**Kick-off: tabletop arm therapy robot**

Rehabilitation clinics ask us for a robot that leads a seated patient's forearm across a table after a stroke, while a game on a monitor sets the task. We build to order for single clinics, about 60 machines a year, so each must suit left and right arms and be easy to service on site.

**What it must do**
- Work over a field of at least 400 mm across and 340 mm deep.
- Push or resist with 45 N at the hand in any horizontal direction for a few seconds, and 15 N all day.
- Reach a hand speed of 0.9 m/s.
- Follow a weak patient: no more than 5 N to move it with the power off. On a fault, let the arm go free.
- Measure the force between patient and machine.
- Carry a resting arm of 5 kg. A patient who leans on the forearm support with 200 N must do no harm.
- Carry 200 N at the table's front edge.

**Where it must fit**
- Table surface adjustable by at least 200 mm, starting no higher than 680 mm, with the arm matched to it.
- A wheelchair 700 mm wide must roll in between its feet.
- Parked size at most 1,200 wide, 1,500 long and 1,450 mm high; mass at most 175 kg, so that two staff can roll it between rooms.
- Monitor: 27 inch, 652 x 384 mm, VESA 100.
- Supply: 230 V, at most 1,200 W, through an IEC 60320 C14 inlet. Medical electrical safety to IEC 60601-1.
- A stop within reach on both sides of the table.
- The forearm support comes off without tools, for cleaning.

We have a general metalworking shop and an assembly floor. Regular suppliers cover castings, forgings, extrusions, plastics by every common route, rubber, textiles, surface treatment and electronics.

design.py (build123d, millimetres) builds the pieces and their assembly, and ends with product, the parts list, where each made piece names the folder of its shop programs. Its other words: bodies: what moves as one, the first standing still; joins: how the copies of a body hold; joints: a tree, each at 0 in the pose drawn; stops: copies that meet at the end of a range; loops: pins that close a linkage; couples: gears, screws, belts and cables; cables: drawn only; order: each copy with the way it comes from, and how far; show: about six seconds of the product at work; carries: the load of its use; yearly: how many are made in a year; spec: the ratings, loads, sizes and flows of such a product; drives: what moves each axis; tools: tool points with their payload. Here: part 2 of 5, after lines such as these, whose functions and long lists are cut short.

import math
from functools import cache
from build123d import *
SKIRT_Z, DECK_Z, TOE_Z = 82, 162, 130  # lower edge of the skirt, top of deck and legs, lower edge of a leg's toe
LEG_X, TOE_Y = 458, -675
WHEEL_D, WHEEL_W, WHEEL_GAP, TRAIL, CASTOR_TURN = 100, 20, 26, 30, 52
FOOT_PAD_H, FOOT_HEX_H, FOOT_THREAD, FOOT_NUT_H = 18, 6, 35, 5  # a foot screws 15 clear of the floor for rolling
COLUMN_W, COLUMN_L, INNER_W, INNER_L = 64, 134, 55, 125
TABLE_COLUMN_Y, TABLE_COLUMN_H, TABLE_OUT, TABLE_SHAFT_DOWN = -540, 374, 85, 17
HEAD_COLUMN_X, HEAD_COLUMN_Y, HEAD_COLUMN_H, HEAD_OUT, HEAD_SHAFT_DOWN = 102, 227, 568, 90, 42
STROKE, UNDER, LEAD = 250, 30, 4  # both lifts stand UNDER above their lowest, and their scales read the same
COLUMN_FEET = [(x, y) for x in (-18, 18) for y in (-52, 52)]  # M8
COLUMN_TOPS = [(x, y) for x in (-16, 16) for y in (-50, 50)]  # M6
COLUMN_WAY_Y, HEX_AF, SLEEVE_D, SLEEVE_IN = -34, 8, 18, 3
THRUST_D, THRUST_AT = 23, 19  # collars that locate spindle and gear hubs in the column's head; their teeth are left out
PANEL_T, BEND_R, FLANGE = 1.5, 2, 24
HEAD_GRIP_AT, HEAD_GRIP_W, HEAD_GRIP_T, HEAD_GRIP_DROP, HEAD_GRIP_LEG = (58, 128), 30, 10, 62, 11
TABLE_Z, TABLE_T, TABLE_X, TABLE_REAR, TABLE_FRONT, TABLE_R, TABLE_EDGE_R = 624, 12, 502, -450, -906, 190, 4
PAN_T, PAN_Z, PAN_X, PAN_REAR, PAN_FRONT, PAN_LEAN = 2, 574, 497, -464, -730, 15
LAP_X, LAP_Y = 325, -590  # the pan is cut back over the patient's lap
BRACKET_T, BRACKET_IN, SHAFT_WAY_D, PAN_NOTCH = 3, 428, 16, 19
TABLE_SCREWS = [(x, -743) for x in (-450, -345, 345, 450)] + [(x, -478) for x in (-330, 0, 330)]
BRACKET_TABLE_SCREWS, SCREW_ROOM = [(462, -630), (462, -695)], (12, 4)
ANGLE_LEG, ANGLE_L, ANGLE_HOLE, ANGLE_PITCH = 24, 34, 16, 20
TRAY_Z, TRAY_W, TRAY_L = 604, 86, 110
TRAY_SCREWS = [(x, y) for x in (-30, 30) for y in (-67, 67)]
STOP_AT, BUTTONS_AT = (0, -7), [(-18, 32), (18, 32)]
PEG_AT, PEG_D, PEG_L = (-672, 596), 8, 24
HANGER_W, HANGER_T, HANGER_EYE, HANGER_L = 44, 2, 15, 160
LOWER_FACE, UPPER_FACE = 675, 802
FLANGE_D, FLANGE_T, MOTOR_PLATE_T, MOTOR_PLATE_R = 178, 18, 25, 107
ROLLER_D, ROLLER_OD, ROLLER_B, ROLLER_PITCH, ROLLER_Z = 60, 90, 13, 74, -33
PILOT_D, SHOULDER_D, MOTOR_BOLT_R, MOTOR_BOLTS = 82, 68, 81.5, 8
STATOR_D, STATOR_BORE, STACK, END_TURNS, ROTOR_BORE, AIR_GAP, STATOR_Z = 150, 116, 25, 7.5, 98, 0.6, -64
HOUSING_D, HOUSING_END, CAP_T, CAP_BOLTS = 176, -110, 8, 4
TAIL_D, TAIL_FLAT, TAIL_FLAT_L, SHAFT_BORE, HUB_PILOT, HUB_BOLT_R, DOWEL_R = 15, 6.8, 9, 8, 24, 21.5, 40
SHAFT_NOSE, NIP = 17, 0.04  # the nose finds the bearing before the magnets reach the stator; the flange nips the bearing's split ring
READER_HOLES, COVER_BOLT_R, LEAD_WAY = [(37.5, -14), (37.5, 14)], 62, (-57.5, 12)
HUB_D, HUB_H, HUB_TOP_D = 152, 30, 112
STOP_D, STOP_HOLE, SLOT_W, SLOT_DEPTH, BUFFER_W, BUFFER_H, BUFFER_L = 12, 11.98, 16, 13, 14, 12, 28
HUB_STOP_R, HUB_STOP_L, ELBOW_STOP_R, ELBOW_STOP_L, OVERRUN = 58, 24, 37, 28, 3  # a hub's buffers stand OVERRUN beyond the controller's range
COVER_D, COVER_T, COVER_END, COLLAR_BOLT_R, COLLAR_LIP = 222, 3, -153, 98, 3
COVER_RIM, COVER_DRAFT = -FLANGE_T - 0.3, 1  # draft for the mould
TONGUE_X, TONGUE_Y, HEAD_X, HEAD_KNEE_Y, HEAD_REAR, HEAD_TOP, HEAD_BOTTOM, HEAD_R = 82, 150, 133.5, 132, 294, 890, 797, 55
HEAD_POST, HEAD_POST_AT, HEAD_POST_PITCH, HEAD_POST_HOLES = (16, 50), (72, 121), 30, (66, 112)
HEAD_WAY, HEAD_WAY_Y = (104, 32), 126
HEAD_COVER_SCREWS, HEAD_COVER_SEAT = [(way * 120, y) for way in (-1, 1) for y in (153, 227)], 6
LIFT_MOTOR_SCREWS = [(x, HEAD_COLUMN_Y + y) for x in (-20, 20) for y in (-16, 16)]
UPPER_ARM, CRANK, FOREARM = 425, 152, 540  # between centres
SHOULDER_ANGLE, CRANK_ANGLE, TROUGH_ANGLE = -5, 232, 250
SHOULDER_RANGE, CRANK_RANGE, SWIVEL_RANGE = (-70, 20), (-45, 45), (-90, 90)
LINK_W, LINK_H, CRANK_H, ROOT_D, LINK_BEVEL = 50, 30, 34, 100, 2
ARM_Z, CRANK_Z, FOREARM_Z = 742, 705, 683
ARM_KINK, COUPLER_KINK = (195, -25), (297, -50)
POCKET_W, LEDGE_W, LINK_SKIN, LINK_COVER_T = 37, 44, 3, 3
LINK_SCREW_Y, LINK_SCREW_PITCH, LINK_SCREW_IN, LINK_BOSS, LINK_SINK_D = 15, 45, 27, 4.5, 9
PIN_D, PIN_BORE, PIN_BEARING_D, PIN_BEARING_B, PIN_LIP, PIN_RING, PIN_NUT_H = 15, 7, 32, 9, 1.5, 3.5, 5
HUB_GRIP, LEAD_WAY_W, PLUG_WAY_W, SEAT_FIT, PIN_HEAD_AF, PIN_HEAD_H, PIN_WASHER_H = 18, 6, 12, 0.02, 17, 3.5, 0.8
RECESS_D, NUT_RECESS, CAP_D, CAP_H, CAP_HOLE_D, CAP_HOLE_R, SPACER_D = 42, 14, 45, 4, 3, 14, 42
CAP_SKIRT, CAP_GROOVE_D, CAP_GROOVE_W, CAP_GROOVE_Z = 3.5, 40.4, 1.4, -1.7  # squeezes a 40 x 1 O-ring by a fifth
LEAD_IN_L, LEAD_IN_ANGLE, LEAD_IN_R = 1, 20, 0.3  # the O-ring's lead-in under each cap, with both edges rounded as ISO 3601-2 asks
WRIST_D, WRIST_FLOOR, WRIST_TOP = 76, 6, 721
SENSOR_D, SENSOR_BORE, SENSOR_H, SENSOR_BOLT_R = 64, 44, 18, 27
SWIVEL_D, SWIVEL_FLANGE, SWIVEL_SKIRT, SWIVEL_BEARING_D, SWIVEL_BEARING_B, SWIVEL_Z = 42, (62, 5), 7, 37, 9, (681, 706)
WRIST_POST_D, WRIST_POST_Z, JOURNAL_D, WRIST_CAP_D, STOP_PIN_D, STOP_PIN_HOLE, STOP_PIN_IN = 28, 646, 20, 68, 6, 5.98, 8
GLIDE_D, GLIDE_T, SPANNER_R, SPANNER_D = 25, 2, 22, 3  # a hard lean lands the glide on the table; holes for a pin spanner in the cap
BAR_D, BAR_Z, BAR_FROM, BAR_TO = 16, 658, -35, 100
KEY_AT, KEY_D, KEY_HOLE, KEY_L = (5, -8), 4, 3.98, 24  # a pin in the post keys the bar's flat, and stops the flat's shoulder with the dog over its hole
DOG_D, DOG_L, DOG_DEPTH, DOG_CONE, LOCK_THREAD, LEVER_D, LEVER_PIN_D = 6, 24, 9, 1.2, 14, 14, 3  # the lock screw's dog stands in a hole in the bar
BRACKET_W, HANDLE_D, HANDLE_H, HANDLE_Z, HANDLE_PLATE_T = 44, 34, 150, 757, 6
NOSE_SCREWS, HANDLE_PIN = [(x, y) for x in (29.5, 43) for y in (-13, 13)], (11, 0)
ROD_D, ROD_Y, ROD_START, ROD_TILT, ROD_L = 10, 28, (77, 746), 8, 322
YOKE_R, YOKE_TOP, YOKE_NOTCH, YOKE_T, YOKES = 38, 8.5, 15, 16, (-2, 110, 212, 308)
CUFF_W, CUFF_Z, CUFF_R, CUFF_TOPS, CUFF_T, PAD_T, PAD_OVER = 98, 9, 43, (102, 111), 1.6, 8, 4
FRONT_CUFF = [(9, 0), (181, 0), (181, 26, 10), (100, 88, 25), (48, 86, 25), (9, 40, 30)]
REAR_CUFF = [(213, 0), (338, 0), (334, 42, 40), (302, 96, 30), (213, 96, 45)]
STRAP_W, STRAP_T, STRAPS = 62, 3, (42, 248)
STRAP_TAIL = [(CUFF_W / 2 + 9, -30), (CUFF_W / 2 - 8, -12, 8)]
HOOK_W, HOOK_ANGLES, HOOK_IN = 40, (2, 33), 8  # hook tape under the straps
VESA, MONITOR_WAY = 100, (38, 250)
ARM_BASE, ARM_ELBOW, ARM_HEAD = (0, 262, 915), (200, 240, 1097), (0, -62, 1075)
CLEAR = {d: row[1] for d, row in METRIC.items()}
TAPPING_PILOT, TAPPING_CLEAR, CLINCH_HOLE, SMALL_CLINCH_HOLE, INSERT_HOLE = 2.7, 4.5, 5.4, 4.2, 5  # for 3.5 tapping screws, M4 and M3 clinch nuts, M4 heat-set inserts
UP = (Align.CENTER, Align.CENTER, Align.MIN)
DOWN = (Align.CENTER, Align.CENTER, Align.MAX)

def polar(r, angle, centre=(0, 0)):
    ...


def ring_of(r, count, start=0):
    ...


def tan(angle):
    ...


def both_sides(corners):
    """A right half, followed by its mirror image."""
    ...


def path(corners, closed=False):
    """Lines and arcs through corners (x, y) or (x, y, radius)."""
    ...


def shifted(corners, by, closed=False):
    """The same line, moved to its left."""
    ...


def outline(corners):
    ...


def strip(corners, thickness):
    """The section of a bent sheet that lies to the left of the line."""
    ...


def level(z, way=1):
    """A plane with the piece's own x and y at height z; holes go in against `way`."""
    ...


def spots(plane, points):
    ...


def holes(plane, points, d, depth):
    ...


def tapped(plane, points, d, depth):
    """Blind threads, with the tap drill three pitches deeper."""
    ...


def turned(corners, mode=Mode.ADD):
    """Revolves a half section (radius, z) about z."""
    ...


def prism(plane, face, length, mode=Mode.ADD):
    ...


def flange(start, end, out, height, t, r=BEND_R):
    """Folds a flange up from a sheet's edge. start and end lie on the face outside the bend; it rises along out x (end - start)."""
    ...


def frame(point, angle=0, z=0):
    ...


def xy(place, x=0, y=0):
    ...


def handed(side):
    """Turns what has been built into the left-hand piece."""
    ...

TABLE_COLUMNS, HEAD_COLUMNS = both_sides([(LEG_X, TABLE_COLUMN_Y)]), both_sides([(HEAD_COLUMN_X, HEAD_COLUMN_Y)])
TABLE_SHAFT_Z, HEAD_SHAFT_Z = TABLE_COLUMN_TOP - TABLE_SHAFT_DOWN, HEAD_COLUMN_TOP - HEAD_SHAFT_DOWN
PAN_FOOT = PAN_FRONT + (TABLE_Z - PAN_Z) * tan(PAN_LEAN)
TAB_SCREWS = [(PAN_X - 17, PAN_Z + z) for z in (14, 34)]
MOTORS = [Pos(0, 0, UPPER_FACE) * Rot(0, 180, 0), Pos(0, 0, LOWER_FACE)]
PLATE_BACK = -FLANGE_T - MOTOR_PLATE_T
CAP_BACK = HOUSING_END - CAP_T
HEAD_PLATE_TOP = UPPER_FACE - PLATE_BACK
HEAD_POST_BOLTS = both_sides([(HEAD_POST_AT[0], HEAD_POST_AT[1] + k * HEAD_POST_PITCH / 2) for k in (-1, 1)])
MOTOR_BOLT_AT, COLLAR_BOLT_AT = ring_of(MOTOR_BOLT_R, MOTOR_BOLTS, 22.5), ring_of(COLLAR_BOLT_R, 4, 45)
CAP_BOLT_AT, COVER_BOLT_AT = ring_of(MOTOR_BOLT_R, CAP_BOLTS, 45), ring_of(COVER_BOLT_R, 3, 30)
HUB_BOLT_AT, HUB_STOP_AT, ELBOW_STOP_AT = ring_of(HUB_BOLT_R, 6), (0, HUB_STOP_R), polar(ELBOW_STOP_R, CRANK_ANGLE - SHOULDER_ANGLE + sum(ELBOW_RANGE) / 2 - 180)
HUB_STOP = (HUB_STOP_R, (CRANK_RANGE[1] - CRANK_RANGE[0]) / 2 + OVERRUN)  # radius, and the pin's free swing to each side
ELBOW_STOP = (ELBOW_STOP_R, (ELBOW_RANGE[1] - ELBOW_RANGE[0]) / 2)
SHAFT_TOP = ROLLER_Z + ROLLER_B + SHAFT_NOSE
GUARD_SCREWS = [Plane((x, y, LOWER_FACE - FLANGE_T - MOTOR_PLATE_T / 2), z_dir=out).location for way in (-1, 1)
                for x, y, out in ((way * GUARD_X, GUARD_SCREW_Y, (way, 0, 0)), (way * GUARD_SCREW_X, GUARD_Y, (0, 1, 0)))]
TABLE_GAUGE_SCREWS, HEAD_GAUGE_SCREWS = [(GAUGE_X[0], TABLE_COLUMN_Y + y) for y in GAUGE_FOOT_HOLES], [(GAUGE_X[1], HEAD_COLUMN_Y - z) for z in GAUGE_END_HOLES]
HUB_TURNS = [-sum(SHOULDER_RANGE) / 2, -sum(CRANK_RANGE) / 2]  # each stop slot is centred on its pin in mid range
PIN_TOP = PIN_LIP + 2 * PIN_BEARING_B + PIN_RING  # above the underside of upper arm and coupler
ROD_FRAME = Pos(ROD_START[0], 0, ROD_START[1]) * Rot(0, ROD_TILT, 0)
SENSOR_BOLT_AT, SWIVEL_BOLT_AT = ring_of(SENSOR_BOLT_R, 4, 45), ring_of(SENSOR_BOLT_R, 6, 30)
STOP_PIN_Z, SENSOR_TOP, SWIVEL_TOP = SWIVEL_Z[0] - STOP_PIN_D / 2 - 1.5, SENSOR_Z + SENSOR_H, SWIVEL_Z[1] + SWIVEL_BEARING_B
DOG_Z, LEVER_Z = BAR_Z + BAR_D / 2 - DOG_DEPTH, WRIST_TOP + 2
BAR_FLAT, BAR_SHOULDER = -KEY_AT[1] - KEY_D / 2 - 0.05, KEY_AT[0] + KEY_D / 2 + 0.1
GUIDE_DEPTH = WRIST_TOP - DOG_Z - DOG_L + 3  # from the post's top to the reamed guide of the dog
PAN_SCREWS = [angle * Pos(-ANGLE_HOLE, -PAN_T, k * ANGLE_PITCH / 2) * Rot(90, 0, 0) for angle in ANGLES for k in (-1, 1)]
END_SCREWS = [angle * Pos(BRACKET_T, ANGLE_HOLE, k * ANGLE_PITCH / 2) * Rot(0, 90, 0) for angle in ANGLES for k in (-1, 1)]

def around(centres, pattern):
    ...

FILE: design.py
def make_pan():
    r, half = BEND_R + PAN_T, PAN_X - BRACKET_T - 0.2
    section = [(PAN_FRONT - FLANGE, TABLE_Z - PAN_T), (PAN_FRONT + PAN_T * tan(PAN_LEAN), TABLE_Z - PAN_T, BEND_R), (PAN_FOOT, PAN_Z, r), (PAN_REAR, PAN_Z, r), (PAN_REAR, TABLE_Z, r), (PAN_REAR - FLANGE, TABLE_Z)]
    with BuildPart() as pan:
        prism(Plane.YZ.offset(-half), strip(section, PAN_T), 2 * half)
        with Locations(*((way * half, PAN_REAR, TABLE_Z) for way in (-1, 1))):  # the rear lip stops short of the brackets
            Box(2 * (half - BRACKET_IN + 18), 2 * FLANGE + 2, 2 * r + 2, mode=Mode.SUBTRACT)
        with Locations(*((way * half, TABLE_COLUMN_Y, PAN_Z) for way in (-1, 1))):  # notches for the columns
            Box(2 * (half - LEG_X + INNER_W / 2 + PAN_NOTCH), INNER_L + 3, 2 * PAN_T + 2, mode=Mode.SUBTRACT)
        with Locations((0, LAP_Y + r + 2, PAN_Z)):
            Box(2 * LAP_X, 200, 60, align=(Align.CENTER, Align.MAX, Align.MIN), mode=Mode.SUBTRACT)
        prism(level(PAN_Z), outline(both_sides([(LAP_X - 4, LAP_Y + r), (LAP_X - 4, LAP_Y + r + 2)])), PAN_T)
        flange((4 - LAP_X, LAP_Y + r, PAN_Z), (LAP_X - 4, LAP_Y + r, PAN_Z), (0, -1, 0), TABLE_Z - PAN_Z, PAN_T)
        holes(level(TABLE_Z), TABLE_SCREWS, TAPPING_CLEAR, PAN_T)
        holes(level(PAN_Z + PAN_T), [(x, y - 2) for x, y in TABLE_SCREWS[4:]] + both_sides(BRACKET_TABLE_SCREWS), 14, PAN_T)  # for the driver
        holes(level(PAN_Z + PAN_T), TABLE_GAUGE_SCREWS, CLEAR[4], PAN_T)
        rear = Plane.XZ.offset(PAN_T - PAN_REAR)
        holes(rear, both_sides(TAB_SCREWS), CLEAR[4], PAN_T)
        holes(rear, [(LEG_X, TABLE_SHAFT_Z)], 15, PAN_T)
        with Locations(*PAN_SCREWS):
            Cylinder(CLEAR[4] / 2, PAN_T, align=DOWN, mode=Mode.SUBTRACT)
    return pan.part


def make_end_bracket(side=1):
    r, face = 2 * BRACKET_T, Plane.YZ.offset(PAN_X)
    rear, top = PAN_REAR - PAN_T - r, TABLE_Z - r
    with BuildPart() as bracket:
        prism(face, outline([(PAN_FOOT, PAN_Z), (rear, PAN_Z, 4), (rear, top), (PAN_FRONT + r * tan(PAN_LEAN), top)]), -BRACKET_T)
        flange((PAN_X, PAN_FOOT + 2, top), (PAN_X, rear - 4, top), (0, 0, 1), PAN_X - BRACKET_IN, BRACKET_T, BRACKET_T)
        flange((PAN_X, rear, top - 2), (PAN_X, rear, PAN_Z + 6), (0, 1, 0), 25, BRACKET_T, BRACKET_T)
        holes(level(TABLE_Z), around(TABLE_COLUMNS[:1], COLUMN_TOPS), CLEAR[6], BRACKET_T)
        holes(level(TABLE_Z), BRACKET_TABLE_SCREWS, TAPPING_CLEAR, BRACKET_T)
        holes(Plane.XZ.offset(BRACKET_T + PAN_T - PAN_REAR), TAB_SCREWS, CLINCH_HOLE, BRACKET_T)
        holes(face, [(TABLE_COLUMN_Y, TABLE_SHAFT_Z)], SHAFT_WAY_D, BRACKET_T)
        holes(face, [PEG_AT], CLEAR[5], BRACKET_T)
        with Locations(*END_SCREWS[:2]):
            Cylinder(CLEAR[4] / 2, BRACKET_T, align=DOWN, mode=Mode.SUBTRACT)
        handed(side)
    return bracket.part


def make_corner_angle():
    with BuildPart() as angle:
        prism(level(-ANGLE_L / 2), strip([(-ANGLE_LEG, 0), (0, 0, 2 * BRACKET_T), (0, ANGLE_LEG)], BRACKET_T), ANGLE_L)
        holes(Plane.YZ, [(ANGLE_HOLE, k * ANGLE_PITCH / 2) for k in (-1, 1)], CLINCH_HOLE, BRACKET_T)
        holes(Plane.XZ, [(-ANGLE_HOLE, k * ANGLE_PITCH / 2) for k in (-1, 1)], CLINCH_HOLE, BRACKET_T)
    return angle.part


def make_button_tray():
    high = TABLE_Z - TRAY_Z - PANEL_T
    with BuildPart() as tray:
        section = both_sides([(TRAY_L / 2, 0, BEND_R + PANEL_T), (TRAY_L / 2, high, BEND_R), (TRAY_L / 2 + 19, high)])
        prism(Plane.YZ.offset(-TRAY_W / 2), strip(section[3:] + section[:3], PANEL_T), TRAY_W)
        holes(level(PANEL_T), [STOP_AT], 22.3, PANEL_T)  # 22 mm panel hole
        holes(level(PANEL_T), BUTTONS_AT, 16.2, PANEL_T)
        holes(level(high + PANEL_T), TRAY_SCREWS, TAPPING_CLEAR, PANEL_T)
    return tray.part


def hex_shaft(length):
    with BuildPart() as shaft:
        with BuildSketch(Plane.YZ):
            RegularPolygon(HEX_AF / 2, 6, major_radius=False)
        extrude(amount=length / 2, both=True)
    return shaft.part


def make_table_shaft():
    return hex_shaft(2 * LEG_X + INNER_W - 15)


def make_head_shaft():
    return hex_shaft(2 * HEAD_COLUMN_X + INNER_W - 15)


def make_peg():
    with BuildPart() as peg:
        turned([(0, 0), (9, 0), (9, 4), (PEG_D / 2, 4), (PEG_D / 2, PEG_L - 5), (7, PEG_L - 5), (7, PEG_L, 2), (0, PEG_L)])
        tapped(level(0, -1), [(0, 0)], 5, 9)
    return peg.part


def make_hanger():
    with BuildPart() as hanger:
        top = HANGER_W / 2
        extrude(outline(both_sides([(top, top - HANGER_L, 4), (top, top, top)])), HANGER_T)
        holes(level(HANGER_T), [(0, 0)], HANGER_EYE, HANGER_T)
    return hanger.part


# ======== Motors and head
def motor_plate(tongue):
    """Carries a motor's bearing; z is the motor's."""
    with BuildSketch(level(PLATE_BACK)) as plan:
        Circle(MOTOR_PLATE_R)
        add(outline(both_sides([(TONGUE_X, 0), *tongue])))
        fillet(plan.vertices().filter_by(lambda v: 50 < v.Y < 75), 10)
    extrude(plan.sketch, MOTOR_PLATE_T)
    top = level(-FLANGE_T)
    holes(top, [(0, 0)], ROLLER_OD, -ROLLER_Z - FLANGE_T)  # H7
    holes(top, [(0, 0)], PILOT_D, MOTOR_PLATE_T)
    turned([(0, -FLANGE_T), (ROLLER_OD / 2 + 0.5, -FLANGE_T), (ROLLER_OD / 2, -FLANGE_T - 0.5), (0, -FLANGE_T - 0.5)], Mode.SUBTRACT)
    holes(top, MOTOR_BOLT_AT, CLEAR[5], MOTOR_PLATE_T)
    tapped(top, COLLAR_BOLT_AT, 3, 9)
    holes(top, HEAD_POST_BOLTS, CLEAR[8], MOTOR_PLATE_T)
    holes(top, both_sides([HEAD_POST_AT]), 6, MOTOR_PLATE_T)
    prism(level(PLATE_BACK), Pos(0, HEAD_WAY_Y) * outline(both_sides([(HEAD_WAY[0] / 2, way * HEAD_WAY[1] / 2, 10) for way in (-1, 1)])), MOTOR_PLATE_T, Mode.SUBTRACT)


def make_lower_plate():
    with BuildPart() as plate:
        motor_plate([(TONGUE_X, TONGUE_Y, 6)])
        tapped(level(PLATE_BACK, -1), both_sides([HEAD_GRIP_AT]), 5, 12)
        for place in GUARD_SCREWS:
            tapped(Plane(MOTORS[1].inverse() * place).offset(-PANEL_T), [(0, 0)], 4, 10)
    return plate.part


def make_head_plate():
    x = HEAD_X - 8.5
    with BuildPart() as plate:
        motor_plate([(TONGUE_X, 88, 12), (x, HEAD_KNEE_Y + 14, 8), (x, HEAD_REAR - 7, 8)])
        top = level(-FLANGE_T)
        holes(top, around(HEAD_COLUMNS, COLUMN_TOPS), CLEAR[6], MOTOR_PLATE_T)
        holes(top, LIFT_MOTOR_SCREWS, CLEAR[5], MOTOR_PLATE_T)
        holes(top, [ARM_BASE], CLEAR[10], MOTOR_PLATE_T)
        holes(top, [(-x, y) for x, y in HEAD_GAUGE_SCREWS], CLEAR[4], MOTOR_PLATE_T)
        tapped(level(PLATE_BACK, -1), HEAD_COVER_SCREWS, 4, 12)
    return plate.part


def make_head_post():
    length = UPPER_FACE - LOWER_FACE + 2 * FLANGE_T
    with BuildPart() as post:
        Box(*HEAD_POST, length, align=UP)
        for end in (level(length), level(0, -1)):
            tapped(end, [(0, k * HEAD_POST_PITCH / 2) for k in (-1, 1)], 8, 18)
            holes(end, [(0, 0)], 6, 12)
        tapped(Plane.XZ.offset(HEAD_POST[1] / 2), [(0, z) for z in HEAD_POST_HOLES], 4, 8)
    return post.part


def make_motor_flange():
    r, seat, bore, foot = FLANGE_D / 2, ROLLER_OD / 2 - 0.02, PILOT_D / 2, ROLLER_Z + ROLLER_B - NIP
    with BuildPart() as ring:
        turned([(bore, 0), (bore, foot), (seat - 0.5, foot), (seat, foot + 0.5), (seat, -FLANGE_T), (r, -FLANGE_T), (r, -1), (r - 1, 0)])
        holes(level(0), MOTOR_BOLT_AT, CLEAR[5], FLANGE_T)
        holes(level(0), MOTOR_BOLT_AT, 9.5, 5)
        holes(level(0), [HUB_STOP_AT], STOP_HOLE, HUB_STOP_L / 2)
    return ring.part


def make_motor_housing():
    r, seat, pilot, wall = HOUSING_D / 2, STATOR_D / 2 + 0.03, PILOT_D / 2 - 0.02, PLATE_BACK - 6
    with BuildPart() as housing:
        turned([(36, PLATE_BACK + 3), (36, wall), (seat - 2, wall), (seat - 2, STATOR_Z), (seat, STATOR_Z), (seat, HOUSING_END + 1), (seat + 1, HOUSING_END), (r, HOUSING_END),
                (r, PLATE_BACK), (pilot, PLATE_BACK), (pilot, PLATE_BACK + 2.5), (pilot - 0.5, PLATE_BACK + 3)])
        tapped(level(PLATE_BACK), MOTOR_BOLT_AT, 5, 15)
        tapped(level(HOUSING_END, -1), CAP_BOLT_AT, 5, 12)
        holes(Plane.XZ.offset(-r + 20), [(0, LEAD_WAY[0])], LEAD_WAY[1], 20)  # for the motor lead
    return housing.part


def make_motor_shaft():
    top, journal, drum, tail = SHAFT_TOP - 0.2, ROLLER_D / 2, ROTOR_BORE / 2 - 0.02, TAIL_D / 2 - 0.01
    seat, end, last, nose, race_top = STATOR_Z + 2, STATOR_Z - STACK - 2, CAP_BACK - 19, journal - 0.03, ROLLER_Z + ROLLER_B
    with BuildPart() as shaft:
        turned([(SHAFT_BORE / 2 + 1, top), (SHAFT_BORE / 2 + 1, end + 10), (SHAFT_BORE / 2, end + 10), (SHAFT_BORE / 2, last), (tail - 0.5, last), (tail, last + 0.5), (tail, CAP_BACK - 1), (12, CAP_BACK - 1),
                (12, end), (drum - 1, end), (drum, end + 1), (drum, seat), (drum + 3, seat), (drum + 3, seat + 4), (SHOULDER_D / 2, seat + 4), (SHOULDER_D / 2, ROLLER_Z), (journal, ROLLER_Z),
                (journal, race_top - 1), (nose, race_top), (nose, top - 1), (nose - 1, top)])
        tapped(level(top), HUB_BOLT_AT, 6, 17)
        with Locations((0, -TAIL_FLAT, last)):  # for the encoder's set screw
            Box(TAIL_D, 2, TAIL_FLAT_L, align=(Align.CENTER, Align.MAX, Align.MIN), mode=Mode.SUBTRACT)
    return shaft.part


def make_end_cap():
    r, spigot = HOUSING_D / 2, STATOR_D / 2 - 0.02
    with BuildPart() as cap:
        turned([(14, HOUSING_END + 3), (14, CAP_BACK), (r - 1, CAP_BACK), (r, CAP_BACK + 1), (r, HOUSING_END), (spigot, HOUSING_END), (spigot, HOUSING_END + 2.5), (spigot - 0.5, HOUSING_END + 3)])
        back = level(CAP_BACK, -1)
        holes(back, CAP_BOLT_AT, CLEAR[5], CAP_T)
        holes(back, COVER_BOLT_AT, 4, CAP_T + 3)
        holes(back, READER_HOLES, 3, CAP_T + 3)
    return cap.part


def arc_slot(r, start, end, width):
    return Face(Wire([Edge.make_three_point_arc(*(polar(r, a) for a in (start, (start + end) / 2, end)))]).offset_2d(width / 2))


def buffer_face(r, swing):
    """The angle from the slot's middle at which the stop pin meets a buffer."""
    return swing + math.degrees(math.asin(STOP_D / 2 / r))


def stop_slot(r, swing, middle=90):
    end = buffer_face(r, swing) + math.degrees((BUFFER_L - SLOT_W / 2) / r)
    return arc_slot(r, middle - end, middle + end, SLOT_W)


def make_hub():
    r, pilot, bore, boss, foot = HUB_D / 2, HUB_PILOT / 2 - 0.02, ROLLER_D / 2 + 0.01, SHOULDER_D / 2, ROLLER_Z + ROLLER_B
    with BuildPart() as hub:
        turned([(5, HUB_H + 4), (5, SHAFT_TOP), (bore, SHAFT_TOP), (bore, foot + 0.5), (bore + 0.5, foot), (boss, foot), (boss, 1), (r, 1), (r, HUB_H - 6, 14), (HUB_TOP_D / 2, HUB_H),
                (pilot, HUB_H), (pilot, HUB_H + 3.5), (pilot - 0.5, HUB_H + 4)])
        holes(level(HUB_H), HUB_BOLT_AT, CLEAR[6], HUB_H - SHAFT_TOP)
        holes(level(HUB_H), [(0, DOWEL_R)], 5, 10)
        prism(level(1), stop_slot(*HUB_STOP), SLOT_DEPTH, Mode.SUBTRACT)
    return hub.part


def cover_line(wall=0):
    """The half section of a motor cover's outside, or of its inside."""
    r, lean = COVER_D / 2 - wall, (COVER_RIM - COVER_END - wall) * tan(COVER_DRAFT)
    return [(0, COVER_END + wall), (r - lean, COVER_END + wall, 10 - wall), (r, COVER_RIM)]


def cover_wells():
    return [Pos(*point, COVER_END) * Solid.make_cone(4.75, 4.25, CAP_BACK - COVER_END - 4) for point in COVER_BOLT_AT]


def make_motor_cover():
    window = both_sides([(TONGUE_X + 3, COVER_RIM + 1), (TONGUE_X + 2, PLATE_BACK - 1), (56, PLATE_BACK - 1), (54, PLATE_BACK - 40)])
    with BuildPart() as cover:
        turned([*cover_line(), *cover_line(COVER_T)[::-1]])
        with Locations(*spots(level(COVER_END + 1), COVER_BOLT_AT)):
            Cone(7.25, 6.75, CAP_BACK - COVER_END - 1, align=UP)
        add(cover_wells(), mode=Mode.SUBTRACT)
        holes(level(CAP_BACK), COVER_BOLT_AT, CLEAR[4], 4)
        prism(Plane.XZ, outline(window), -COVER_D, Mode.SUBTRACT)  # open to the rear for the plate and the leads
    return cover.part


def make_upper_collar():
    r, bore = COVER_D / 2, FLANGE_D / 2 + 0.5
    with BuildPart() as collar:
        turned([(bore, -FLANGE_T), (r, -FLANGE_T), (r, COLLAR_LIP - 1, 2), (r - 12, COLLAR_LIP), (HUB_D / 2 + 2, COLLAR_LIP), (HUB_D / 2 + 2, 0.5), (bore, 0.5)])
        holes(level(COLLAR_LIP), COLLAR_BOLT_AT, CLEAR[3], FLANGE_T + COLLAR_LIP)
        holes(level(COLLAR_LIP), COLLAR_BOLT_AT, 7, FLANGE_T + COLLAR_LIP - COVER_T)
    return collar.part


def make_lower_collar():
    with BuildPart() as collar:
        with BuildSketch(level(-FLANGE_T)):
            Circle(COVER_D / 2)
            Circle(FLANGE_D / 2 + 0.5, mode=Mode.SUBTRACT)
        extrude(amount=COVER_T)
        holes(level(COVER_T - FLANGE_T), COLLAR_BOLT_AT, CLEAR[3], COVER_T)
    return collar.part


def head_form(wall):
    plan = shifted(both_sides([(TONGUE_X - 3, 58), (HEAD_X, HEAD_KNEE_Y, 6), (HEAD_X, HEAD_REAR, 8)]), wall)
    arch = shifted(both_sides([(HEAD_X + 0.5, HEAD_BOTTOM - 9), (HEAD_X + 0.5, HEAD_TOP, HEAD_R)]), wall)
    flank = shifted([(0, HEAD_BOTTOM - wall * 2), (HEAD_REAR + 0.5, HEAD_BOTTOM - wall * 2), (HEAD_REAR + 0.5, HEAD_TOP + 0.5, 35), (0, HEAD_TOP + 0.5)], wall)
    with BuildPart() as form:
        extrude(outline(plan), HEAD_TOP + 10)
        prism(Plane.XZ, outline(arch), -400, Mode.INTERSECT)
        prism(Plane.YZ.offset(-200), outline(flank), 400, Mode.INTERSECT)
    return form.part


def make_head_cover():
    outer, room = head_form(0), head_form(COVER_T)
    with BuildPart() as cover:
        add(outer)
        add(room, mode=Mode.SUBTRACT)
        with Locations(*spots(level(HEAD_PLATE_TOP), HEAD_COVER_SCREWS)):
            add(Solid.make_cylinder(6.5, HEAD_TOP - HEAD_PLATE_TOP))
        add(outer, mode=Mode.INTERSECT)
        holes(level(HEAD_PLATE_TOP, -1), HEAD_COVER_SCREWS, CLEAR[4], HEAD_COVER_SEAT)
        holes(level(HEAD_TOP), HEAD_COVER_SCREWS, 8, HEAD_TOP - HEAD_PLATE_TOP - HEAD_COVER_SEAT)
        holes(level(HEAD_TOP), [(0, 0)], COVER_D + 1, HEAD_TOP)
        holes(level(HEAD_TOP), [ARM_BASE], 42, 20)
        holes(level(HEAD_TOP), [MONITOR_WAY], 20, 20)
    return cover.part


# ======== Links: x runs from the first pivot to the second, z from the underside
def link_plan(axis, first_d, second_d):
    """A bar along the axis with round ends; from a larger first end it tapers as far as the axis' next corner."""
    with BuildSketch() as plan:
        right, left = shifted(axis, -LINK_W / 2), shifted(axis, LINK_W / 2)
        if first_d > LINK_W:
            lean = math.degrees(math.asin((first_d - LINK_W) / 2 / math.dist(axis[0], axis[1][:2])))
            way = math.degrees(math.atan2(axis[1][1], axis[1][0]))
            right[0], left[0] = polar(first_d / 2, way - 90 + lean), polar(first_d / 2, way + 90 - lean)
        add(outline([*right, *left[::-1]]))
        for at, d in ((axis[0], first_d), (axis[-1], second_d)):
            with Locations(at):
                Circle(d / 2)
        if second_d > LINK_W:
            fillet(plan.vertices().filter_by(lambda v: 1 < axis[-1][0] - v.X < second_d / 2 and abs(abs(v.Y) - LINK_W / 2) < 0.01), 14)
    return plan.sketch


def link_bar(axis, first_d, second_d, height):
    extrude(link_plan(axis, first_d, second_d), height)
    rims = edges().group_by(Axis.Z)
    chamfer(rims[0] + rims[-1], LINK_BEVEL)


def run_of(axis, start, end):
    """The axis, cut short by these lengths at its two ends."""
    a, b, c, d = (Vector(p[:2]) for p in (axis[0], axis[1], axis[-2], axis[-1]))
    return [tuple(a + (b - a).normalized() * start)[:2], *axis[1:-1], tuple(d + (c - d).normalized() * end)[:2]]


def slot(run, width):
    right, left = shifted(run, -width / 2), shifted(run, width / 2)
    round_off = lambda side: [(*side[0][:2], width / 2 - 8), *side[1:-1], (*side[-1][:2], width / 2 - 8)]
    return outline([*round_off(right), *round_off(left)[::-1]])


def stations(a, b):
    """Evenly spaced frames along one straight of a run; each has a cover screw to either side."""
    span, way = math.dist(a[:2], b[:2]) - 2 * LINK_SCREW_IN, math.degrees(math.atan2(b[1] - a[1], b[0] - a[0]))
    count = math.ceil(span / LINK_SCREW_PITCH)
    return [frame(polar(LINK_SCREW_IN + span * k / count, way, a), way) for k in range(count + 1)]


def cover_screws(run):
    return [xy(station, 0, way * LINK_SCREW_Y) for a, b in zip(run, run[1:]) for station in stations(a, b) for way in (-1, 1)]


def hollow(run):
    """A slot whose walls bulge round the screws."""
    wall, crest, walls = POCKET_W / 2, LINK_SCREW_Y - LINK_BOSS, []
    boss = [(-LINK_BOSS - 3.5, wall), (-LINK_BOSS, crest), (LINK_BOSS, crest), (LINK_BOSS + 3.5, wall)]
    for way in (-1, 1):
        line = shifted(run, way * wall)
        corners = [(*line[0][:2], wall - 8)]
        for a, b, corner in zip(run, run[1:], [*line[1:-1], (*line[-1][:2], wall - 8)]):
            corners += [(*xy(station, x, way * y), LINK_BOSS) for station in stations(a, b) for x, y in boss] + [corner]
        walls.append(corners)
    return outline([*walls[0], *walls[1][::-1]])


def link_pocket(run):
    """The hollow, with a ledge for the plate that closes the section."""
    prism(Plane.XY, hollow(run), LINK_H - LINK_SKIN, Mode.SUBTRACT)
    prism(Plane.XY, slot(run_of(run, -3, -3), LEDGE_W), LINK_COVER_T, Mode.SUBTRACT)
    tapped(level(LINK_COVER_T, -1), cover_screws(run), 4, 11)


def link_cover(run):
    """Screwed along both edges, on bare metal: it makes a box of the link, and comes off for the sensor's lead."""
    with BuildPart() as cover:
        extrude(slot(run_of(run, -2.7, -2.7), LEDGE_W - 0.6), LINK_COVER_T)
        with Locations(*spots(level(0, -1), cover_screws(run))):
            CounterSinkHole(CLEAR[4] / 2, LINK_SINK_D / 2, LINK_COVER_T, 90)
    return cover.part


def lead_way(run, depth, width):
    prism(Plane.XY, Face(Wire(path(run)).offset_2d(width / 2)), depth, Mode.SUBTRACT)


def lead_in():
    """The mouth of a cap's recess in half section, from the link's face at z = 0 down into the bore."""
    bore, mouth = RECESS_D / 2, RECESS_D / 2 + LEAD_IN_L * tan(LEAD_IN_ANGLE)
    return [(mouth + LEAD_IN_R, 0), (mouth, 0, LEAD_IN_R), (bore, -LEAD_IN_L, LEAD_IN_R), (bore, -LEAD_IN_L - LEAD_IN_R)]


def cap_mouth(plane, at):
    with Locations(*spots(plane, [at])):
        add(Solid.revolve(Plane.XZ * outline([(0, 0), *lead_in(), (0, -LEAD_IN_L - LEAD_IN_R)]), 360, Axis.Z), mode=Mode.SUBTRACT)


def bearing_eye(at):
    seat = (PIN_BEARING_D - SEAT_FIT) / 2
    with Locations(at):
        add(Solid.revolve(Plane.XZ * outline([(0, 0), (13.5, 0), (13.5, PIN_LIP), (seat, PIN_LIP), (seat, PIN_TOP - 0.5), (seat + 0.5, PIN_TOP),
                                              (RECESS_D / 2, PIN_TOP), (RECESS_D / 2, LINK_H), (0, LINK_H)]), 360, Axis.Z), mode=Mode.SUBTRACT)  # N7 for two 7002 AC, back to back
    cap_mouth(level(LINK_H), at)

def pin_eye(at, height):
    holes(level(height), [at], PIN_D, height)
    holes(level(0, -1), [at], RECESS_D, NUT_RECESS)
    cap_mouth(level(0, -1), at)


def hub_eye(hub_side, screw_side, turn, height):
    bolts = ring_of(HUB_BOLT_R, 6, turn)
    holes(hub_side, [(0, 0)], HUB_PILOT, 5)
    holes(hub_side, [(0, 0)], 10, height)
    holes(hub_side, [polar(DOWEL_R, 90 + turn)], 5, 9)
    holes(hub_side, bolts, CLEAR[6], height)
    holes(screw_side, bolts, 11, height - HUB_GRIP)


ARM_AXIS, COUPLER_AXIS = [(0, 0), (*ARM_KINK, 120), (UPPER_ARM, 0)], [(0, 0), (*COUPLER_KINK, 40), (UPPER_ARM, 0)]
ARM_RUN, COUPLER_RUN, FOREARM_RUN = run_of(ARM_AXIS, 56, 30), run_of(COUPLER_AXIS, 30, 30), [(CRANK + 30, 0), (FOREARM - 46, 0)]
CRANK_RUN = [(ROOT_D / 2 + 8, 0), (CRANK - 28, 0)]
ARM_LEAD_WAYS = [([(0, 0), (62, 0)], 21, LEAD_WAY_W), ([(UPPER_ARM - 34, -1), (UPPER_ARM - 21, -1)], LINK_H - LINK_SKIN, LEAD_WAY_W)]
FOREARM_LEAD_WAYS = [([(15, 0), (CRANK - 15, 0)], NUT_RECESS, LEAD_WAY_W), ([(CRANK + 15, 0), (CRANK + 36, 0)], NUT_RECESS, LEAD_WAY_W),
                     ([(FOREARM - 52, 0), (FOREARM - SENSOR_D / 2, 0)], 20, PLUG_WAY_W)]


def make_upper_arm():
    with BuildPart() as arm:
        link_bar(ARM_AXIS, ROOT_D, LINK_W, LINK_H)
        link_pocket(ARM_RUN)
        hub_eye(level(LINK_H), level(0, -1), HUB_TURNS[0] - SHOULDER_ANGLE, LINK_H)
        bearing_eye(ARM_AXIS[-1])
        holes(level(0, -1), [ELBOW_STOP_AT], STOP_HOLE, ELBOW_STOP_L / 2)
        for way in ARM_LEAD_WAYS:
            lead_way(*way)
    return arm.part


def make_crank():
    with BuildPart() as crank:
        with BuildSketch():
            Circle(ROOT_D / 2)
            with Locations((CRANK / 2, 0)):
                SlotCenterToCenter(CRANK, LINK_W)
            fillet(vertices().filter_by(lambda v: 0 < v.X < ROOT_D / 2), 40)
        extrude(amount=CRANK_H)
        rims = crank.edges().group_by(Axis.Z)
        chamfer(rims[0] + rims[-1], LINK_BEVEL)
        prism(Plane.XY, slot(CRANK_RUN, POCKET_W), CRANK_H - 6, Mode.SUBTRACT)
        hub_eye(level(0, -1), level(CRANK_H), HUB_TURNS[1] - CRANK_ANGLE, CRANK_H)
        pin_eye((CRANK, 0), CRANK_H)
        prism(level(CRANK_H), stop_slot(*ELBOW_STOP, 180), -SLOT_DEPTH, Mode.SUBTRACT)
    return crank.part


def make_coupler():
    with BuildPart() as coupler:
        link_bar(COUPLER_AXIS, LINK_W, LINK_W, LINK_H)
        link_pocket(COUPLER_RUN)
        bearing_eye(COUPLER_AXIS[0])
        bearing_eye(COUPLER_AXIS[-1])
    return coupler.part


def make_forearm():
    with BuildPart() as arm:
        link_bar([(0, 0), (FOREARM, 0)], LINK_W, WRIST_D, LINK_H)
        link_pocket(FOREARM_RUN)
        pin_eye((0, 0), LINK_H)
        pin_eye((CRANK, 0), LINK_H)
        holes(level(LINK_H), [(FOREARM, 0)], SENSOR_D + 0.1, LINK_H - WRIST_FLOOR)
        holes(level(WRIST_FLOOR), [(FOREARM, 0)], SENSOR_BORE, WRIST_FLOOR)
        holes(level(0, -1), around([(FOREARM, 0)], SENSOR_BOLT_AT), CLEAR[4], WRIST_FLOOR)
        for way in FOREARM_LEAD_WAYS:
            lead_way(*way)
    return arm.part


def make_arm_cover():
    return link_cover(ARM_RUN)


def make_coupler_cover():
    return link_cover(COUPLER_RUN)


def make_forearm_cover():
    return link_cover(FOREARM_RUN)


def pin_length(link_z):
    return ARM_Z + PIN_TOP - link_z - NUT_RECESS + PIN_NUT_H + 1


def pivot_pin(length):
    """Hollow, with its head on the upper bearing at z = 0 and an M15 x 1 thread at the other end; a socket holds the hexagon while the nut is set."""
    r, bore = PIN_D / 2 - 0.01, PIN_BORE / 2
    with BuildPart() as pin:
        turned([(bore + 1, PIN_HEAD_H), (bore, PIN_HEAD_H - 1), (bore, 1 - length), (bore + 1, -length), (r - 0.7, -length), (r, 0.7 - length), (r, 0), (10, 0), (10, PIN_HEAD_H)])
        with BuildSketch(level(PIN_HEAD_H)):
            Circle(11)
            RegularPolygon(PIN_HEAD_AF / 2, 6, major_radius=False, mode=Mode.SUBTRACT)
        extrude(amount=PIN_WASHER_H - PIN_HEAD_H, mode=Mode.SUBTRACT)
    return pin.part


def make_long_pin():
    return pivot_pin(pin_length(FOREARM_Z))


def make_short_pin():
    return pivot_pin(pin_length(CRANK_Z))


def make_spacer():
    length, bore, r = ARM_Z + PIN_LIP - FOREARM_Z - LINK_H, PIN_D / 2 + 0.05, SPACER_D / 2
    with BuildPart() as spacer:
        turned([(bore, 0), (r - 0.5, 0), (r, 0.5), (r, length - PIN_LIP - 1.1), (r - 0.5, length - PIN_LIP - 0.6), (10, length - PIN_LIP - 0.6), (10, length), (bore, length)])
    return spacer.part


def plain_ring(bore, d, length):
    with BuildPart() as ring:
        Cylinder(d / 2, length, align=UP)
        holes(level(length), [(0, 0)], bore, length)
    return ring.part


def make_crank_spacer():
    return plain_ring(PIN_D + 0.1, 20, ARM_Z + PIN_LIP - CRANK_Z - CRANK_H)


def make_inner_ring():
    """Ground to length in one setting with its outer ring, so that the pair of bearings keeps its preload."""
    return plain_ring(PIN_D + 0.1, 20, PIN_RING)


def make_outer_ring():
    return plain_ring(27, PIN_BEARING_D - 0.1, PIN_RING)


def make_pivot_cap():
    r, skirt, root = CAP_D / 2, RECESS_D / 2 - 0.08, CAP_GROOVE_D / 2
    low, high = CAP_GROOVE_Z - CAP_GROOVE_W / 2, CAP_GROOVE_Z + CAP_GROOVE_W / 2
    with BuildPart() as cap:
        turned([(0, CAP_H), (0, CAP_H - 1.6), (RECESS_D / 2 - 2, CAP_H - 1.6), (RECESS_D / 2 - 2, -CAP_SKIRT), (skirt - 0.4, -CAP_SKIRT), (skirt, 0.4 - CAP_SKIRT),
                (skirt, low), (root, low), (root, high), (skirt, high), (skirt, 0), (r, 0), (r, CAP_H, 3)])
        holes(level(CAP_H), ring_of(CAP_HOLE_R, 2), CAP_HOLE_D, CAP_H)  # for a puller
    return cap.part


# ======== Wrist and trough; swivel housing, post, lock screw, wrist cap and bracket are drawn at their heights above the floor
def make_swivel_housing():
    """It hangs from the force sensor's upper face and touches nothing else."""
    r, seat, pilot, rim = SWIVEL_D / 2, (SWIVEL_BEARING_D - SEAT_FIT) / 2, SENSOR_BORE / 2 - 0.02, SWIVEL_FLANGE[0] / 2
    foot, shoulder, deck = SWIVEL_Z[0] - SWIVEL_SKIRT, SWIVEL_Z[0] + SWIVEL_BEARING_B, SENSOR_TOP + SWIVEL_FLANGE[1]
    with BuildPart() as housing:
        turned([(seat + 0.3, foot), (r, foot), (r, SENSOR_TOP - 3), (pilot, SENSOR_TOP - 2), (pilot, SENSOR_TOP), (rim, SENSOR_TOP), (rim, deck), (r, deck), (r, SWIVEL_TOP), (seat + 0.3, SWIVEL_TOP),
                (seat, SWIVEL_TOP - 0.3), (seat, SWIVEL_Z[1]), (seat - 2, SWIVEL_Z[1]), (seat - 2, shoulder), (seat, shoulder), (seat, foot + 0.3)])  # N7 seats
        holes(level(deck), SWIVEL_BOLT_AT, CLEAR[4], SWIVEL_FLANGE[1])
        prism(level(foot), swivel_notch(), SWIVEL_SKIRT, Mode.SUBTRACT)
    return housing.part


def swivel_notch():
    """What the stop pin sweeps of the skirt."""
    first, last = (TROUGH_ANGLE - CRANK_ANGLE + end for end in SWIVEL_RANGE)
    start, end, middle = polar(STOP_PIN_D / 2, first - 90), polar(STOP_PIN_D / 2, last + 90), (first + last) / 2
    return outline([polar(SWIVEL_D, first, start), polar(SWIVEL_D, middle), polar(SWIVEL_D, last, end)])


def make_wrist_post():
    r, journal, top, seat = WRIST_POST_D / 2, JOURNAL_D / 2, WRIST_TOP, SWIVEL_Z[0]
    with BuildPart() as post:
        turned([(0, WRIST_POST_Z), (r - 1, WRIST_POST_Z), (r, WRIST_POST_Z + 1), (r, seat - 0.5), (11.5, seat - 0.5), (11.5, seat), (journal, seat), (journal, top - 0.7), (journal - 0.7, top), (0, top)])
        holes(level(top), [(0, 0)], 8, LOCK_THREAD + 4)  # M8 for the lock screw
        holes(level(top), [(0, 0)], 6.8, GUIDE_DEPTH)
        holes(level(top), [(0, 0)], DOG_D, top - BAR_Z)
        holes(level(WRIST_POST_Z, -1), [KEY_AT], KEY_HOLE, KEY_L)
        holes(Plane.YZ.offset(r), [(0, BAR_Z)], BAR_D, 2 * r)
        holes(Plane.YZ.offset(r), [(0, STOP_PIN_Z)], STOP_PIN_HOLE, STOP_PIN_IN)
    return post.part


def make_lock_screw():
    """Its coned dog draws the bar into line, keeps it from sliding out, and presses it down in the post; eight turns free it."""
    dog, start, top = DOG_D / 2 - 0.02, WRIST_TOP - LOCK_THREAD, LEVER_Z + 8
    with BuildPart() as lock:
        turned([(0, DOG_Z), (dog - DOG_CONE, DOG_Z), (dog, DOG_Z + 2), (dog, DOG_Z + DOG_L), (3.2, DOG_Z + DOG_L + 0.4), (3.2, start - 0.8), (4, start), (4, top - 0.5), (3.5, top), (0, top)])
        holes(Plane.XZ.offset(4), [(0, LEVER_Z + 4)], LEVER_PIN_D, 8)
    return lock.part


def make_wrist_cap():
    foot, r = SWIVEL_TOP, WRIST_CAP_D / 2
    with BuildPart() as cap:  # its M20 x 1 thread draws the swivel's inner rings together
        turned([(JOURNAL_D / 2, foot), (11.5, foot), (11.5, foot + 0.6), (r, foot + 0.6), (r, foot + 3, 1.5), (14, WRIST_TOP), (JOURNAL_D / 2, WRIST_TOP)])
        holes(level(WRIST_TOP), ring_of(SPANNER_R, 2), SPANNER_D, WRIST_TOP - foot)
    return cap.part


def make_swivel_ring():
    return plain_ring(JOURNAL_D + 0.1, 23, SWIVEL_Z[1] - SWIVEL_Z[0] - SWIVEL_BEARING_B)


def make_bar():
    r = BAR_D / 2 - 0.02
    with BuildPart() as bar:
        turned([(0, BAR_FROM), (r - 1.5, BAR_FROM), (r, BAR_FROM + 2), (r, BAR_TO - 1), (r - 1, BAR_TO), (0, BAR_TO)])
        with Locations(Plane((-r, 0, 0), z_dir=(-1, 0, 0))):
            CounterSinkHole(DOG_D / 2, DOG_D / 2 + DOG_CONE, DOG_DEPTH - BAR_D / 2 + r, 90)
        with Locations((0, -BAR_FLAT, BAR_SHOULDER)):  # the flat and its shoulder
            Box(BAR_D, KEY_D, BAR_TO, align=(Align.CENTER, Align.MAX, Align.MAX), mode=Mode.SUBTRACT)
        holes(Plane.XZ.offset(r), [(0, BAR_TO - 15)], 4, BAR_D)
    return bar.part


def yoke_face():
    with BuildSketch() as yoke:
        add(outline(both_sides([(YOKE_R, YOKE_TOP - 40, YOKE_R - 4), (YOKE_R, YOKE_TOP, 4)])))
        with Locations((0, YOKE_TOP)):
            SlotOverall(2 * YOKE_NOTCH + 10, 2 * YOKE_NOTCH, rotation=90, mode=Mode.SUBTRACT)
    return yoke.sketch


def make_yoke():
    with BuildPart() as yoke:
        extrude(yoke_face(), YOKE_T)
        holes(level(YOKE_T), both_sides([(ROD_Y, 0)]), ROD_D + 0.1, YOKE_T)
        for x in (YOKE_R, -ROD_Y):  # set screws
            holes(Plane.YZ.offset(x), [(0, YOKE_T / 2)], 4, YOKE_R - ROD_Y)
    return yoke.part


def make_trough_bracket():
    side = [(59, 646, 2), (114, 646, 22), (126, 693, 14), (192, 698), (193, 712), (74, 709, 8), (72, 750), (76, 779, 3), (24, 768, 4), (24, HANDLE_Z), (48, HANDLE_Z), (48, 742, 8), (59, 722, 25)]
    with BuildPart() as bracket:
        prism(Plane.XZ.offset(-BRACKET_W / 2), outline(side), BRACKET_W)
        flanks = bracket.faces().sort_by(Axis.Y)
        chamfer(flanks[0].edges() + flanks[-1].edges(), 1.5)
        for start, length in ((YOKES[0] - 8, YOKE_T + 8), (YOKES[1], YOKE_T)):
            prism(Plane(ROD_FRAME * Plane.YZ.offset(start).location), yoke_face(), length)
        holes(Plane(ROD_FRAME * Plane.YZ.offset(YOKES[1] + YOKE_T).location), both_sides([(ROD_Y, 0)]), ROD_D + 0.1, YOKES[1] + YOKE_T - 2)
        holes(Plane.YZ.offset(BAR_TO), [(0, BAR_Z)], BAR_D + 0.1, BAR_TO - 50)
        holes(Plane.XZ.offset(BRACKET_W / 2), [(BAR_TO - 15, BAR_Z)], 4.3, BRACKET_W)
        holes(level(HANDLE_Z, -1), NOSE_SCREWS, INSERT_HOLE, 8.5)
    return bracket.part


def make_rod():
    r = ROD_D / 2
    with BuildPart() as rod:
        turned([(0, 0), (r - 0.5, 0), (r, 0.5), (r, ROD_L - 0.5), (r - 0.5, ROD_L), (0, ROD_L)])
    return rod.part


def make_handle_plate():
    r, w = HANDLE_D / 2, BRACKET_W / 2 - 2
    with BuildPart() as plate:
        extrude(outline([(-r, -r + 1, r - 2), (47, -w, 2), (47, w, 2), (-r, r - 1, r - 2)]), HANDLE_PLATE_T)
        holes(level(HANDLE_PLATE_T), [(0, 0)], CLEAR[8], HANDLE_PLATE_T)
        holes(level(HANDLE_PLATE_T), NOSE_SCREWS, CLEAR[4], HANDLE_PLATE_T)
        holes(level(HANDLE_PLATE_T), [HANDLE_PIN], 3, HANDLE_PLATE_T)
    return plate.part


def make_handle():
    r = HANDLE_D / 2
    with BuildPart() as handle:
        turned([(0, 0), (r - 0.5, 0), (r, 0.5), (r, HANDLE_H, 6), (0, HANDLE_H)])
        tapped(level(0, -1), [(0, 0)], 8, 38)
        holes(level(0, -1), [HANDLE_PIN], 3.1, 8)  # the pin keeps a twisting hand from unscrewing it
    return handle.part


def cuff_section(top):
    """The outside of a cuff, from the left wall's top round the bottom to the right wall's."""
    x, lean = CUFF_W / 2, 70
    knee = (x, top - CUFF_R + CUFF_R * tan(lean / 2), CUFF_R)
    return both_sides([polar(CUFF_R * tan(lean / 2) + 2, 90 + lean, knee), knee, (x, CUFF_Z, CUFF_R)])[::-1]


def cuff(side_view, top, first_yoke, tail):
    """The shell ends at its widest, so that a forearm drops in; above that, and past its tail, there is only the soft pad."""
    start, end = YOKES[first_yoke] + YOKE_T + 0.3, YOKES[first_yoke + 1] - 0.3
    with BuildPart() as shell:
        prism(Plane.YZ, strip(cuff_section(top), CUFF_T), 400)
        prism(Plane.XZ.offset(-CUFF_W), outline(side_view), 2 * CUFF_W, Mode.INTERSECT)
        Box(tail, 2 * CUFF_W, top - CUFF_R, align=(Align.MIN, Align.CENTER, Align.MIN), mode=Mode.INTERSECT)
        with BuildSketch(Plane.YZ.offset(start)):  # the keel that slides on the rods
            add(outline(both_sides([(ROD_Y + 8, -8, 7.5), (ROD_Y + 8, 30)])))
            add(outline(shifted(cuff_section(top), CUFF_T / 2)), mode=Mode.SUBTRACT)
            add(outline(both_sides([(ROD_Y - 9, -9), (ROD_Y - 9, 5, 4)])), mode=Mode.SUBTRACT)
            with Locations(*both_sides([(ROD_Y, 0)])):
                Circle(ROD_D / 2 + 0.2, mode=Mode.SUBTRACT)
        extrude(amount=end - start)
    return shell.part


def make_front_cuff():
    return cuff(FRONT_CUFF, CUFF_TOPS[0], 0, YOKES[1] + YOKE_T)


def make_rear_cuff():
    return cuff(REAR_CUFF, CUFF_TOPS[1], 2, 400)


def pad(side_view, top):
    """A foam sheet that lines the cuff and stands well above its walls."""
    line = Wire.combine(path(shifted(cuff_section(top), CUFF_T)))[0]
    limit = Solid.extrude(Plane.XZ.offset(-CUFF_W) * outline(shifted(side_view, -PAD_OVER, True)), (0, -2 * CUFF_W, 0))
    lining = (Shell.extrude(Plane.YZ * line, (400, 0, 0)) & limit).faces()
    with BuildPart() as foam:
        for face in lining:
            inward = face.normal_at().dot(Vector(face.center().X, 0, (CUFF_Z + top) / 2) - face.center()) > 0
            add(Solid.thicken(face, PAD_T if inward else -PAD_T))
    return foam.part


def make_front_pad():
    return pad(FRONT_CUFF, CUFF_TOPS[0])


def make_rear_pad():
    return pad(REAR_CUFF, CUFF_TOPS[1])


def strap(top):
    with BuildPart() as band:
        line = both_sides([*STRAP_TAIL, (CUFF_W / 2, 12, 20), (CUFF_W / 2, top, CUFF_R)])[::-1]
        prism(Plane.YZ, strip(line, STRAP_T), STRAP_W)
    return band.part


def make_front_strap():
    return strap(CUFF_TOPS[0])


def make_rear_strap():
    return strap(CUFF_TOPS[1])


def make_hook_tape():
    """As it lies on the pad's shoulder, about the x axis."""
    with BuildPart() as tape:
        with BuildSketch():
            with Locations((0, CUFF_R)):
                Rectangle(HOOK_W, CUFF_T, align=(Align.CENTER, Align.MAX))
        revolve(axis=Axis.X, revolution_arc=HOOK_ANGLES[1] - HOOK_ANGLES[0])
    return tape.part


def make_buckle():
    with BuildPart() as loop:
        with BuildSketch():
            RectangleRounded(STRAP_W + 9, STRAP_T + 7, 3)
            Rectangle(STRAP_W + 1, STRAP_T, mode=Mode.SUBTRACT)
        extrude(amount=3, both=True)
    return loop.part


# ======== Bought: castors and feet
def make_castor_stem():
    with BuildPart() as stem:
        turned([(0, TOE_Z - 13), (19, TOE_Z - 13), (19, TOE_Z), (6, TOE_Z), (6, TOE_Z + 20), (0, TOE_Z + 20)])
        Cylinder(6, TOE_Z, align=UP)
        Box(20, 20, TOE_Z - 45, align=UP, mode=Mode.SUBTRACT)
    return stem.part


def make_castor_body():
    hub = (TRAIL, WHEEL_D / 2)
    with BuildPart() as body:
        prism(Plane.XZ.offset(1 - WHEEL_GAP / 2), outline([(-19, 22, 10), (TRAIL + 40, 14, 36), (TRAIL + 42, 100, 40), (0, 110), (-19, 110)]), WHEEL_GAP - 2)
        with Locations((0, 0, TOE_Z - 13)):
            Cylinder(19, 42, align=DOWN)
        for way in (-1, 1):  # room for the wheels
            holes(Plane.XZ.offset(way * (WHEEL_GAP / 2 + 9.5) + 10), [hub], WHEEL_D + 3, 20)
        holes(Plane.XZ.offset(WHEEL_GAP / 2), [hub], 10.1, WHEEL_GAP)
        holes(level(TOE_Z - 13), [(0, 0)], 12.1, 33)
    return body.part


def make_castor_axle():
    with BuildPart() as axle:
        with Locations((0, 0, WHEEL_W - 4)):
            Cylinder(5, WHEEL_GAP + 2 * WHEEL_W - 8, align=DOWN)
    return axle.part


def make_castor_pedal():
    with BuildPart() as pedal:
        prism(Plane.XZ.offset(-16), outline([(26, 121), (28, 112), (44, 107), (84, 104), (84, 108), (46, 113)]), 32)
        for x in (52, 60, 68, 76):
            with Locations((x + 3, 0, 108)):
                Box(3.5, 32, 8.5 - (x - 52) / 7, align=UP)
        prism(Plane.XZ.offset(-8), outline([(44, 108), (46, 96), (62, 86), (68, 107)]), 16)
        add(make_castor_body(), mode=Mode.SUBTRACT)
    return pedal.part


def make_castor_wheel():
    r = WHEEL_D / 2
    with BuildPart() as wheel:
        turned([(5, 0), (r, 0, 5), (r, WHEEL_W, 8), (r - 10, WHEEL_W), (r - 10, WHEEL_W - 3), (5, WHEEL_W - 3)])
    return wheel.part


def make_castor_disc():
    with BuildPart() as disc:
        turned([(0, WHEEL_W - 3), (WHEEL_D / 2 - 10, WHEEL_W - 3), (WHEEL_D / 2 - 10, WHEEL_W + 1, 1.5), (0, WHEEL_W + 1)])
    return disc.part


def make_foot_pad():
    with BuildPart() as foot:
        turned([(0, 0), (23, 0, 1), (23, 7, 3), (10, 13, 5), (9, FOOT_PAD_H), (0, FOOT_PAD_H)])
    return foot.part


def make_foot_stud():
    with BuildPart() as stud:
        with BuildSketch(level(FOOT_PAD_H)):
            RegularPolygon(7.5, 6, major_radius=False)
        extrude(amount=FOOT_HEX_H)
        with Locations((0, 0, FOOT_PAD_H)):
            Cylinder(5, FOOT_HEX_H + FOOT_THREAD, align=UP)
    return stud.part


# ======== Bought: lifting columns and their drives
def make_column_tube(height):
    with BuildPart() as tube:
        with BuildSketch():
            RectangleRounded(COLUMN_W, COLUMN_L, 3)
            with GridLocations(1, COLUMN_L, 1, 2):  # the groove in each narrow face
                Rectangle(9, 5, mode=Mode.SUBTRACT)
            with GridLocations(COLUMN_W, 50, 2, 2):
                Rectangle(1.2, 1.2, mode=Mode.SUBTRACT)
        extrude(amount=height)
        with Locations((0, 0, 14)):
            Box(INNER_W + 0.3, INNER_L + 0.3, height, align=UP, mode=Mode.SUBTRACT)
            Cylinder(12, height - 44, align=UP)  # the standing tube with the spindle nut in its top
        holes(level(height), [(0, 0)], 14.2, height - 14)
        holes(level(14), COLUMN_FEET, 8, 14)
        holes(level(14), [(0, COLUMN_WAY_Y)], 14, 14)
    return tube.part


def make_column_slide(height, out, shaft_down):
    """The inner tube with its gear head; z = 0 is its top."""
    length = height + out - UNDER - 14
    with BuildPart() as slide:
        with BuildSketch():
            RectangleRounded(INNER_W, INNER_L, 2)
            with GridLocations(INNER_W, 70, 2, 2):
                Rectangle(2, 5, mode=Mode.SUBTRACT)
        extrude(amount=-length)
        with Locations((0, 0, -12)):
            Box(INNER_W - 6, INNER_L - 6, length, align=DOWN, mode=Mode.SUBTRACT)
        with Locations((0, (INNER_L / 2 - 22) / 2, 0)):
            Box(INNER_W - 4, INNER_L / 2 + 20, shaft_down + 24, align=DOWN)
        holes(level(0), COLUMN_TOPS, 6, 12)
        across = Plane.YZ.offset(INNER_W / 2)
        holes(across, [(0, -shaft_down)], 18.1, INNER_W)
        if height == TABLE_COLUMN_H:
            holes(across, [(COLUMN_WAY_Y - 2, -26)], 14, INNER_W)
        else:
            holes(Plane.XZ.offset(INNER_L / 2), [(0, -shaft_down)], 18.1, 3)
        holes(Plane.XZ, [(0, -shaft_down)], 18.1, INNER_L / 2)
        holes(level(-shaft_down - 24, -1), [(0, 0)], 14.1, 20)
        for seat in (level(-shaft_down - THRUST_AT + 4.1), *(Plane.YZ.offset(way * THRUST_AT + 2.1) for way in (-1, 1)), Plane.XZ.offset(2.1 - INNER_L / 2 + THRUST_AT)):
            holes(seat, [(0, 0) if seat.z_dir.Z else (0, -shaft_down)], THRUST_D + 0.2, 4.2)
        with Locations(*((way * INNER_W / 2, 0, UNDER - out - 10 * k) for way in (-1, 1) for k in range(STROKE // 10 + 1))):  # height scale
            Box(0.6, 14, 0.8, mode=Mode.SUBTRACT)
    return slide.part


def make_column_spindle(height, out, shaft_down):
    with BuildPart() as spindle:
        with Locations((0, 0, -shaft_down - 9.1)):
            Cylinder(7, height + out - UNDER - shaft_down - 30, align=DOWN)
        with Locations((0, 0, -shaft_down - THRUST_AT)):
            Cylinder(THRUST_D / 2, 4, align=UP)
    return spindle.part


def make_column_plug():
    with BuildPart() as plug:
        turned([(0, -3), (9.08, -3), (9.08, 0), (10, 0), (10, 9, 2), (0, 9)])
    return plug.part


def make_column_trim():
    with BuildPart() as trim:
        with BuildSketch():
            RectangleRounded(COLUMN_W + 4, COLUMN_L + 4, 3)
            Rectangle(INNER_W + 0.6, INNER_L + 0.6, mode=Mode.SUBTRACT)
        extrude(amount=2.5)
        with BuildSketch():
            RectangleRounded(COLUMN_W + 4, COLUMN_L + 4, 3)
            RectangleRounded(COLUMN_W - 0.06, COLUMN_L - 0.06, 3, mode=Mode.SUBTRACT)
        extrude(amount=-3)
    return trim.part


def hex_bore(plane, length):
    with BuildSketch(plane) as hexagon:
        RegularPolygon(HEX_AF / 2 + 0.05, 6, major_radius=False)
    extrude(hexagon.sketch, length, mode=Mode.SUBTRACT)


def make_drive_sleeve():
    """The hub of the column's bevel gear, which the cross shaft passes through. In every column the gear lies on the +x side of the spindle, so that both of a pair rise together."""
    with BuildPart() as sleeve:
        prism(Plane.YZ.offset(SLEEVE_IN - INNER_W / 2), Face(Wire.make_circle(SLEEVE_D / 2)), INNER_W - 2 * SLEEVE_IN)
        prism(Plane.YZ.offset(THRUST_AT - 2), Face(Wire.make_circle(THRUST_D / 2)), 4)
        hex_bore(Plane.YZ.offset(-INNER_W / 2), INNER_W)
    return sleeve.part
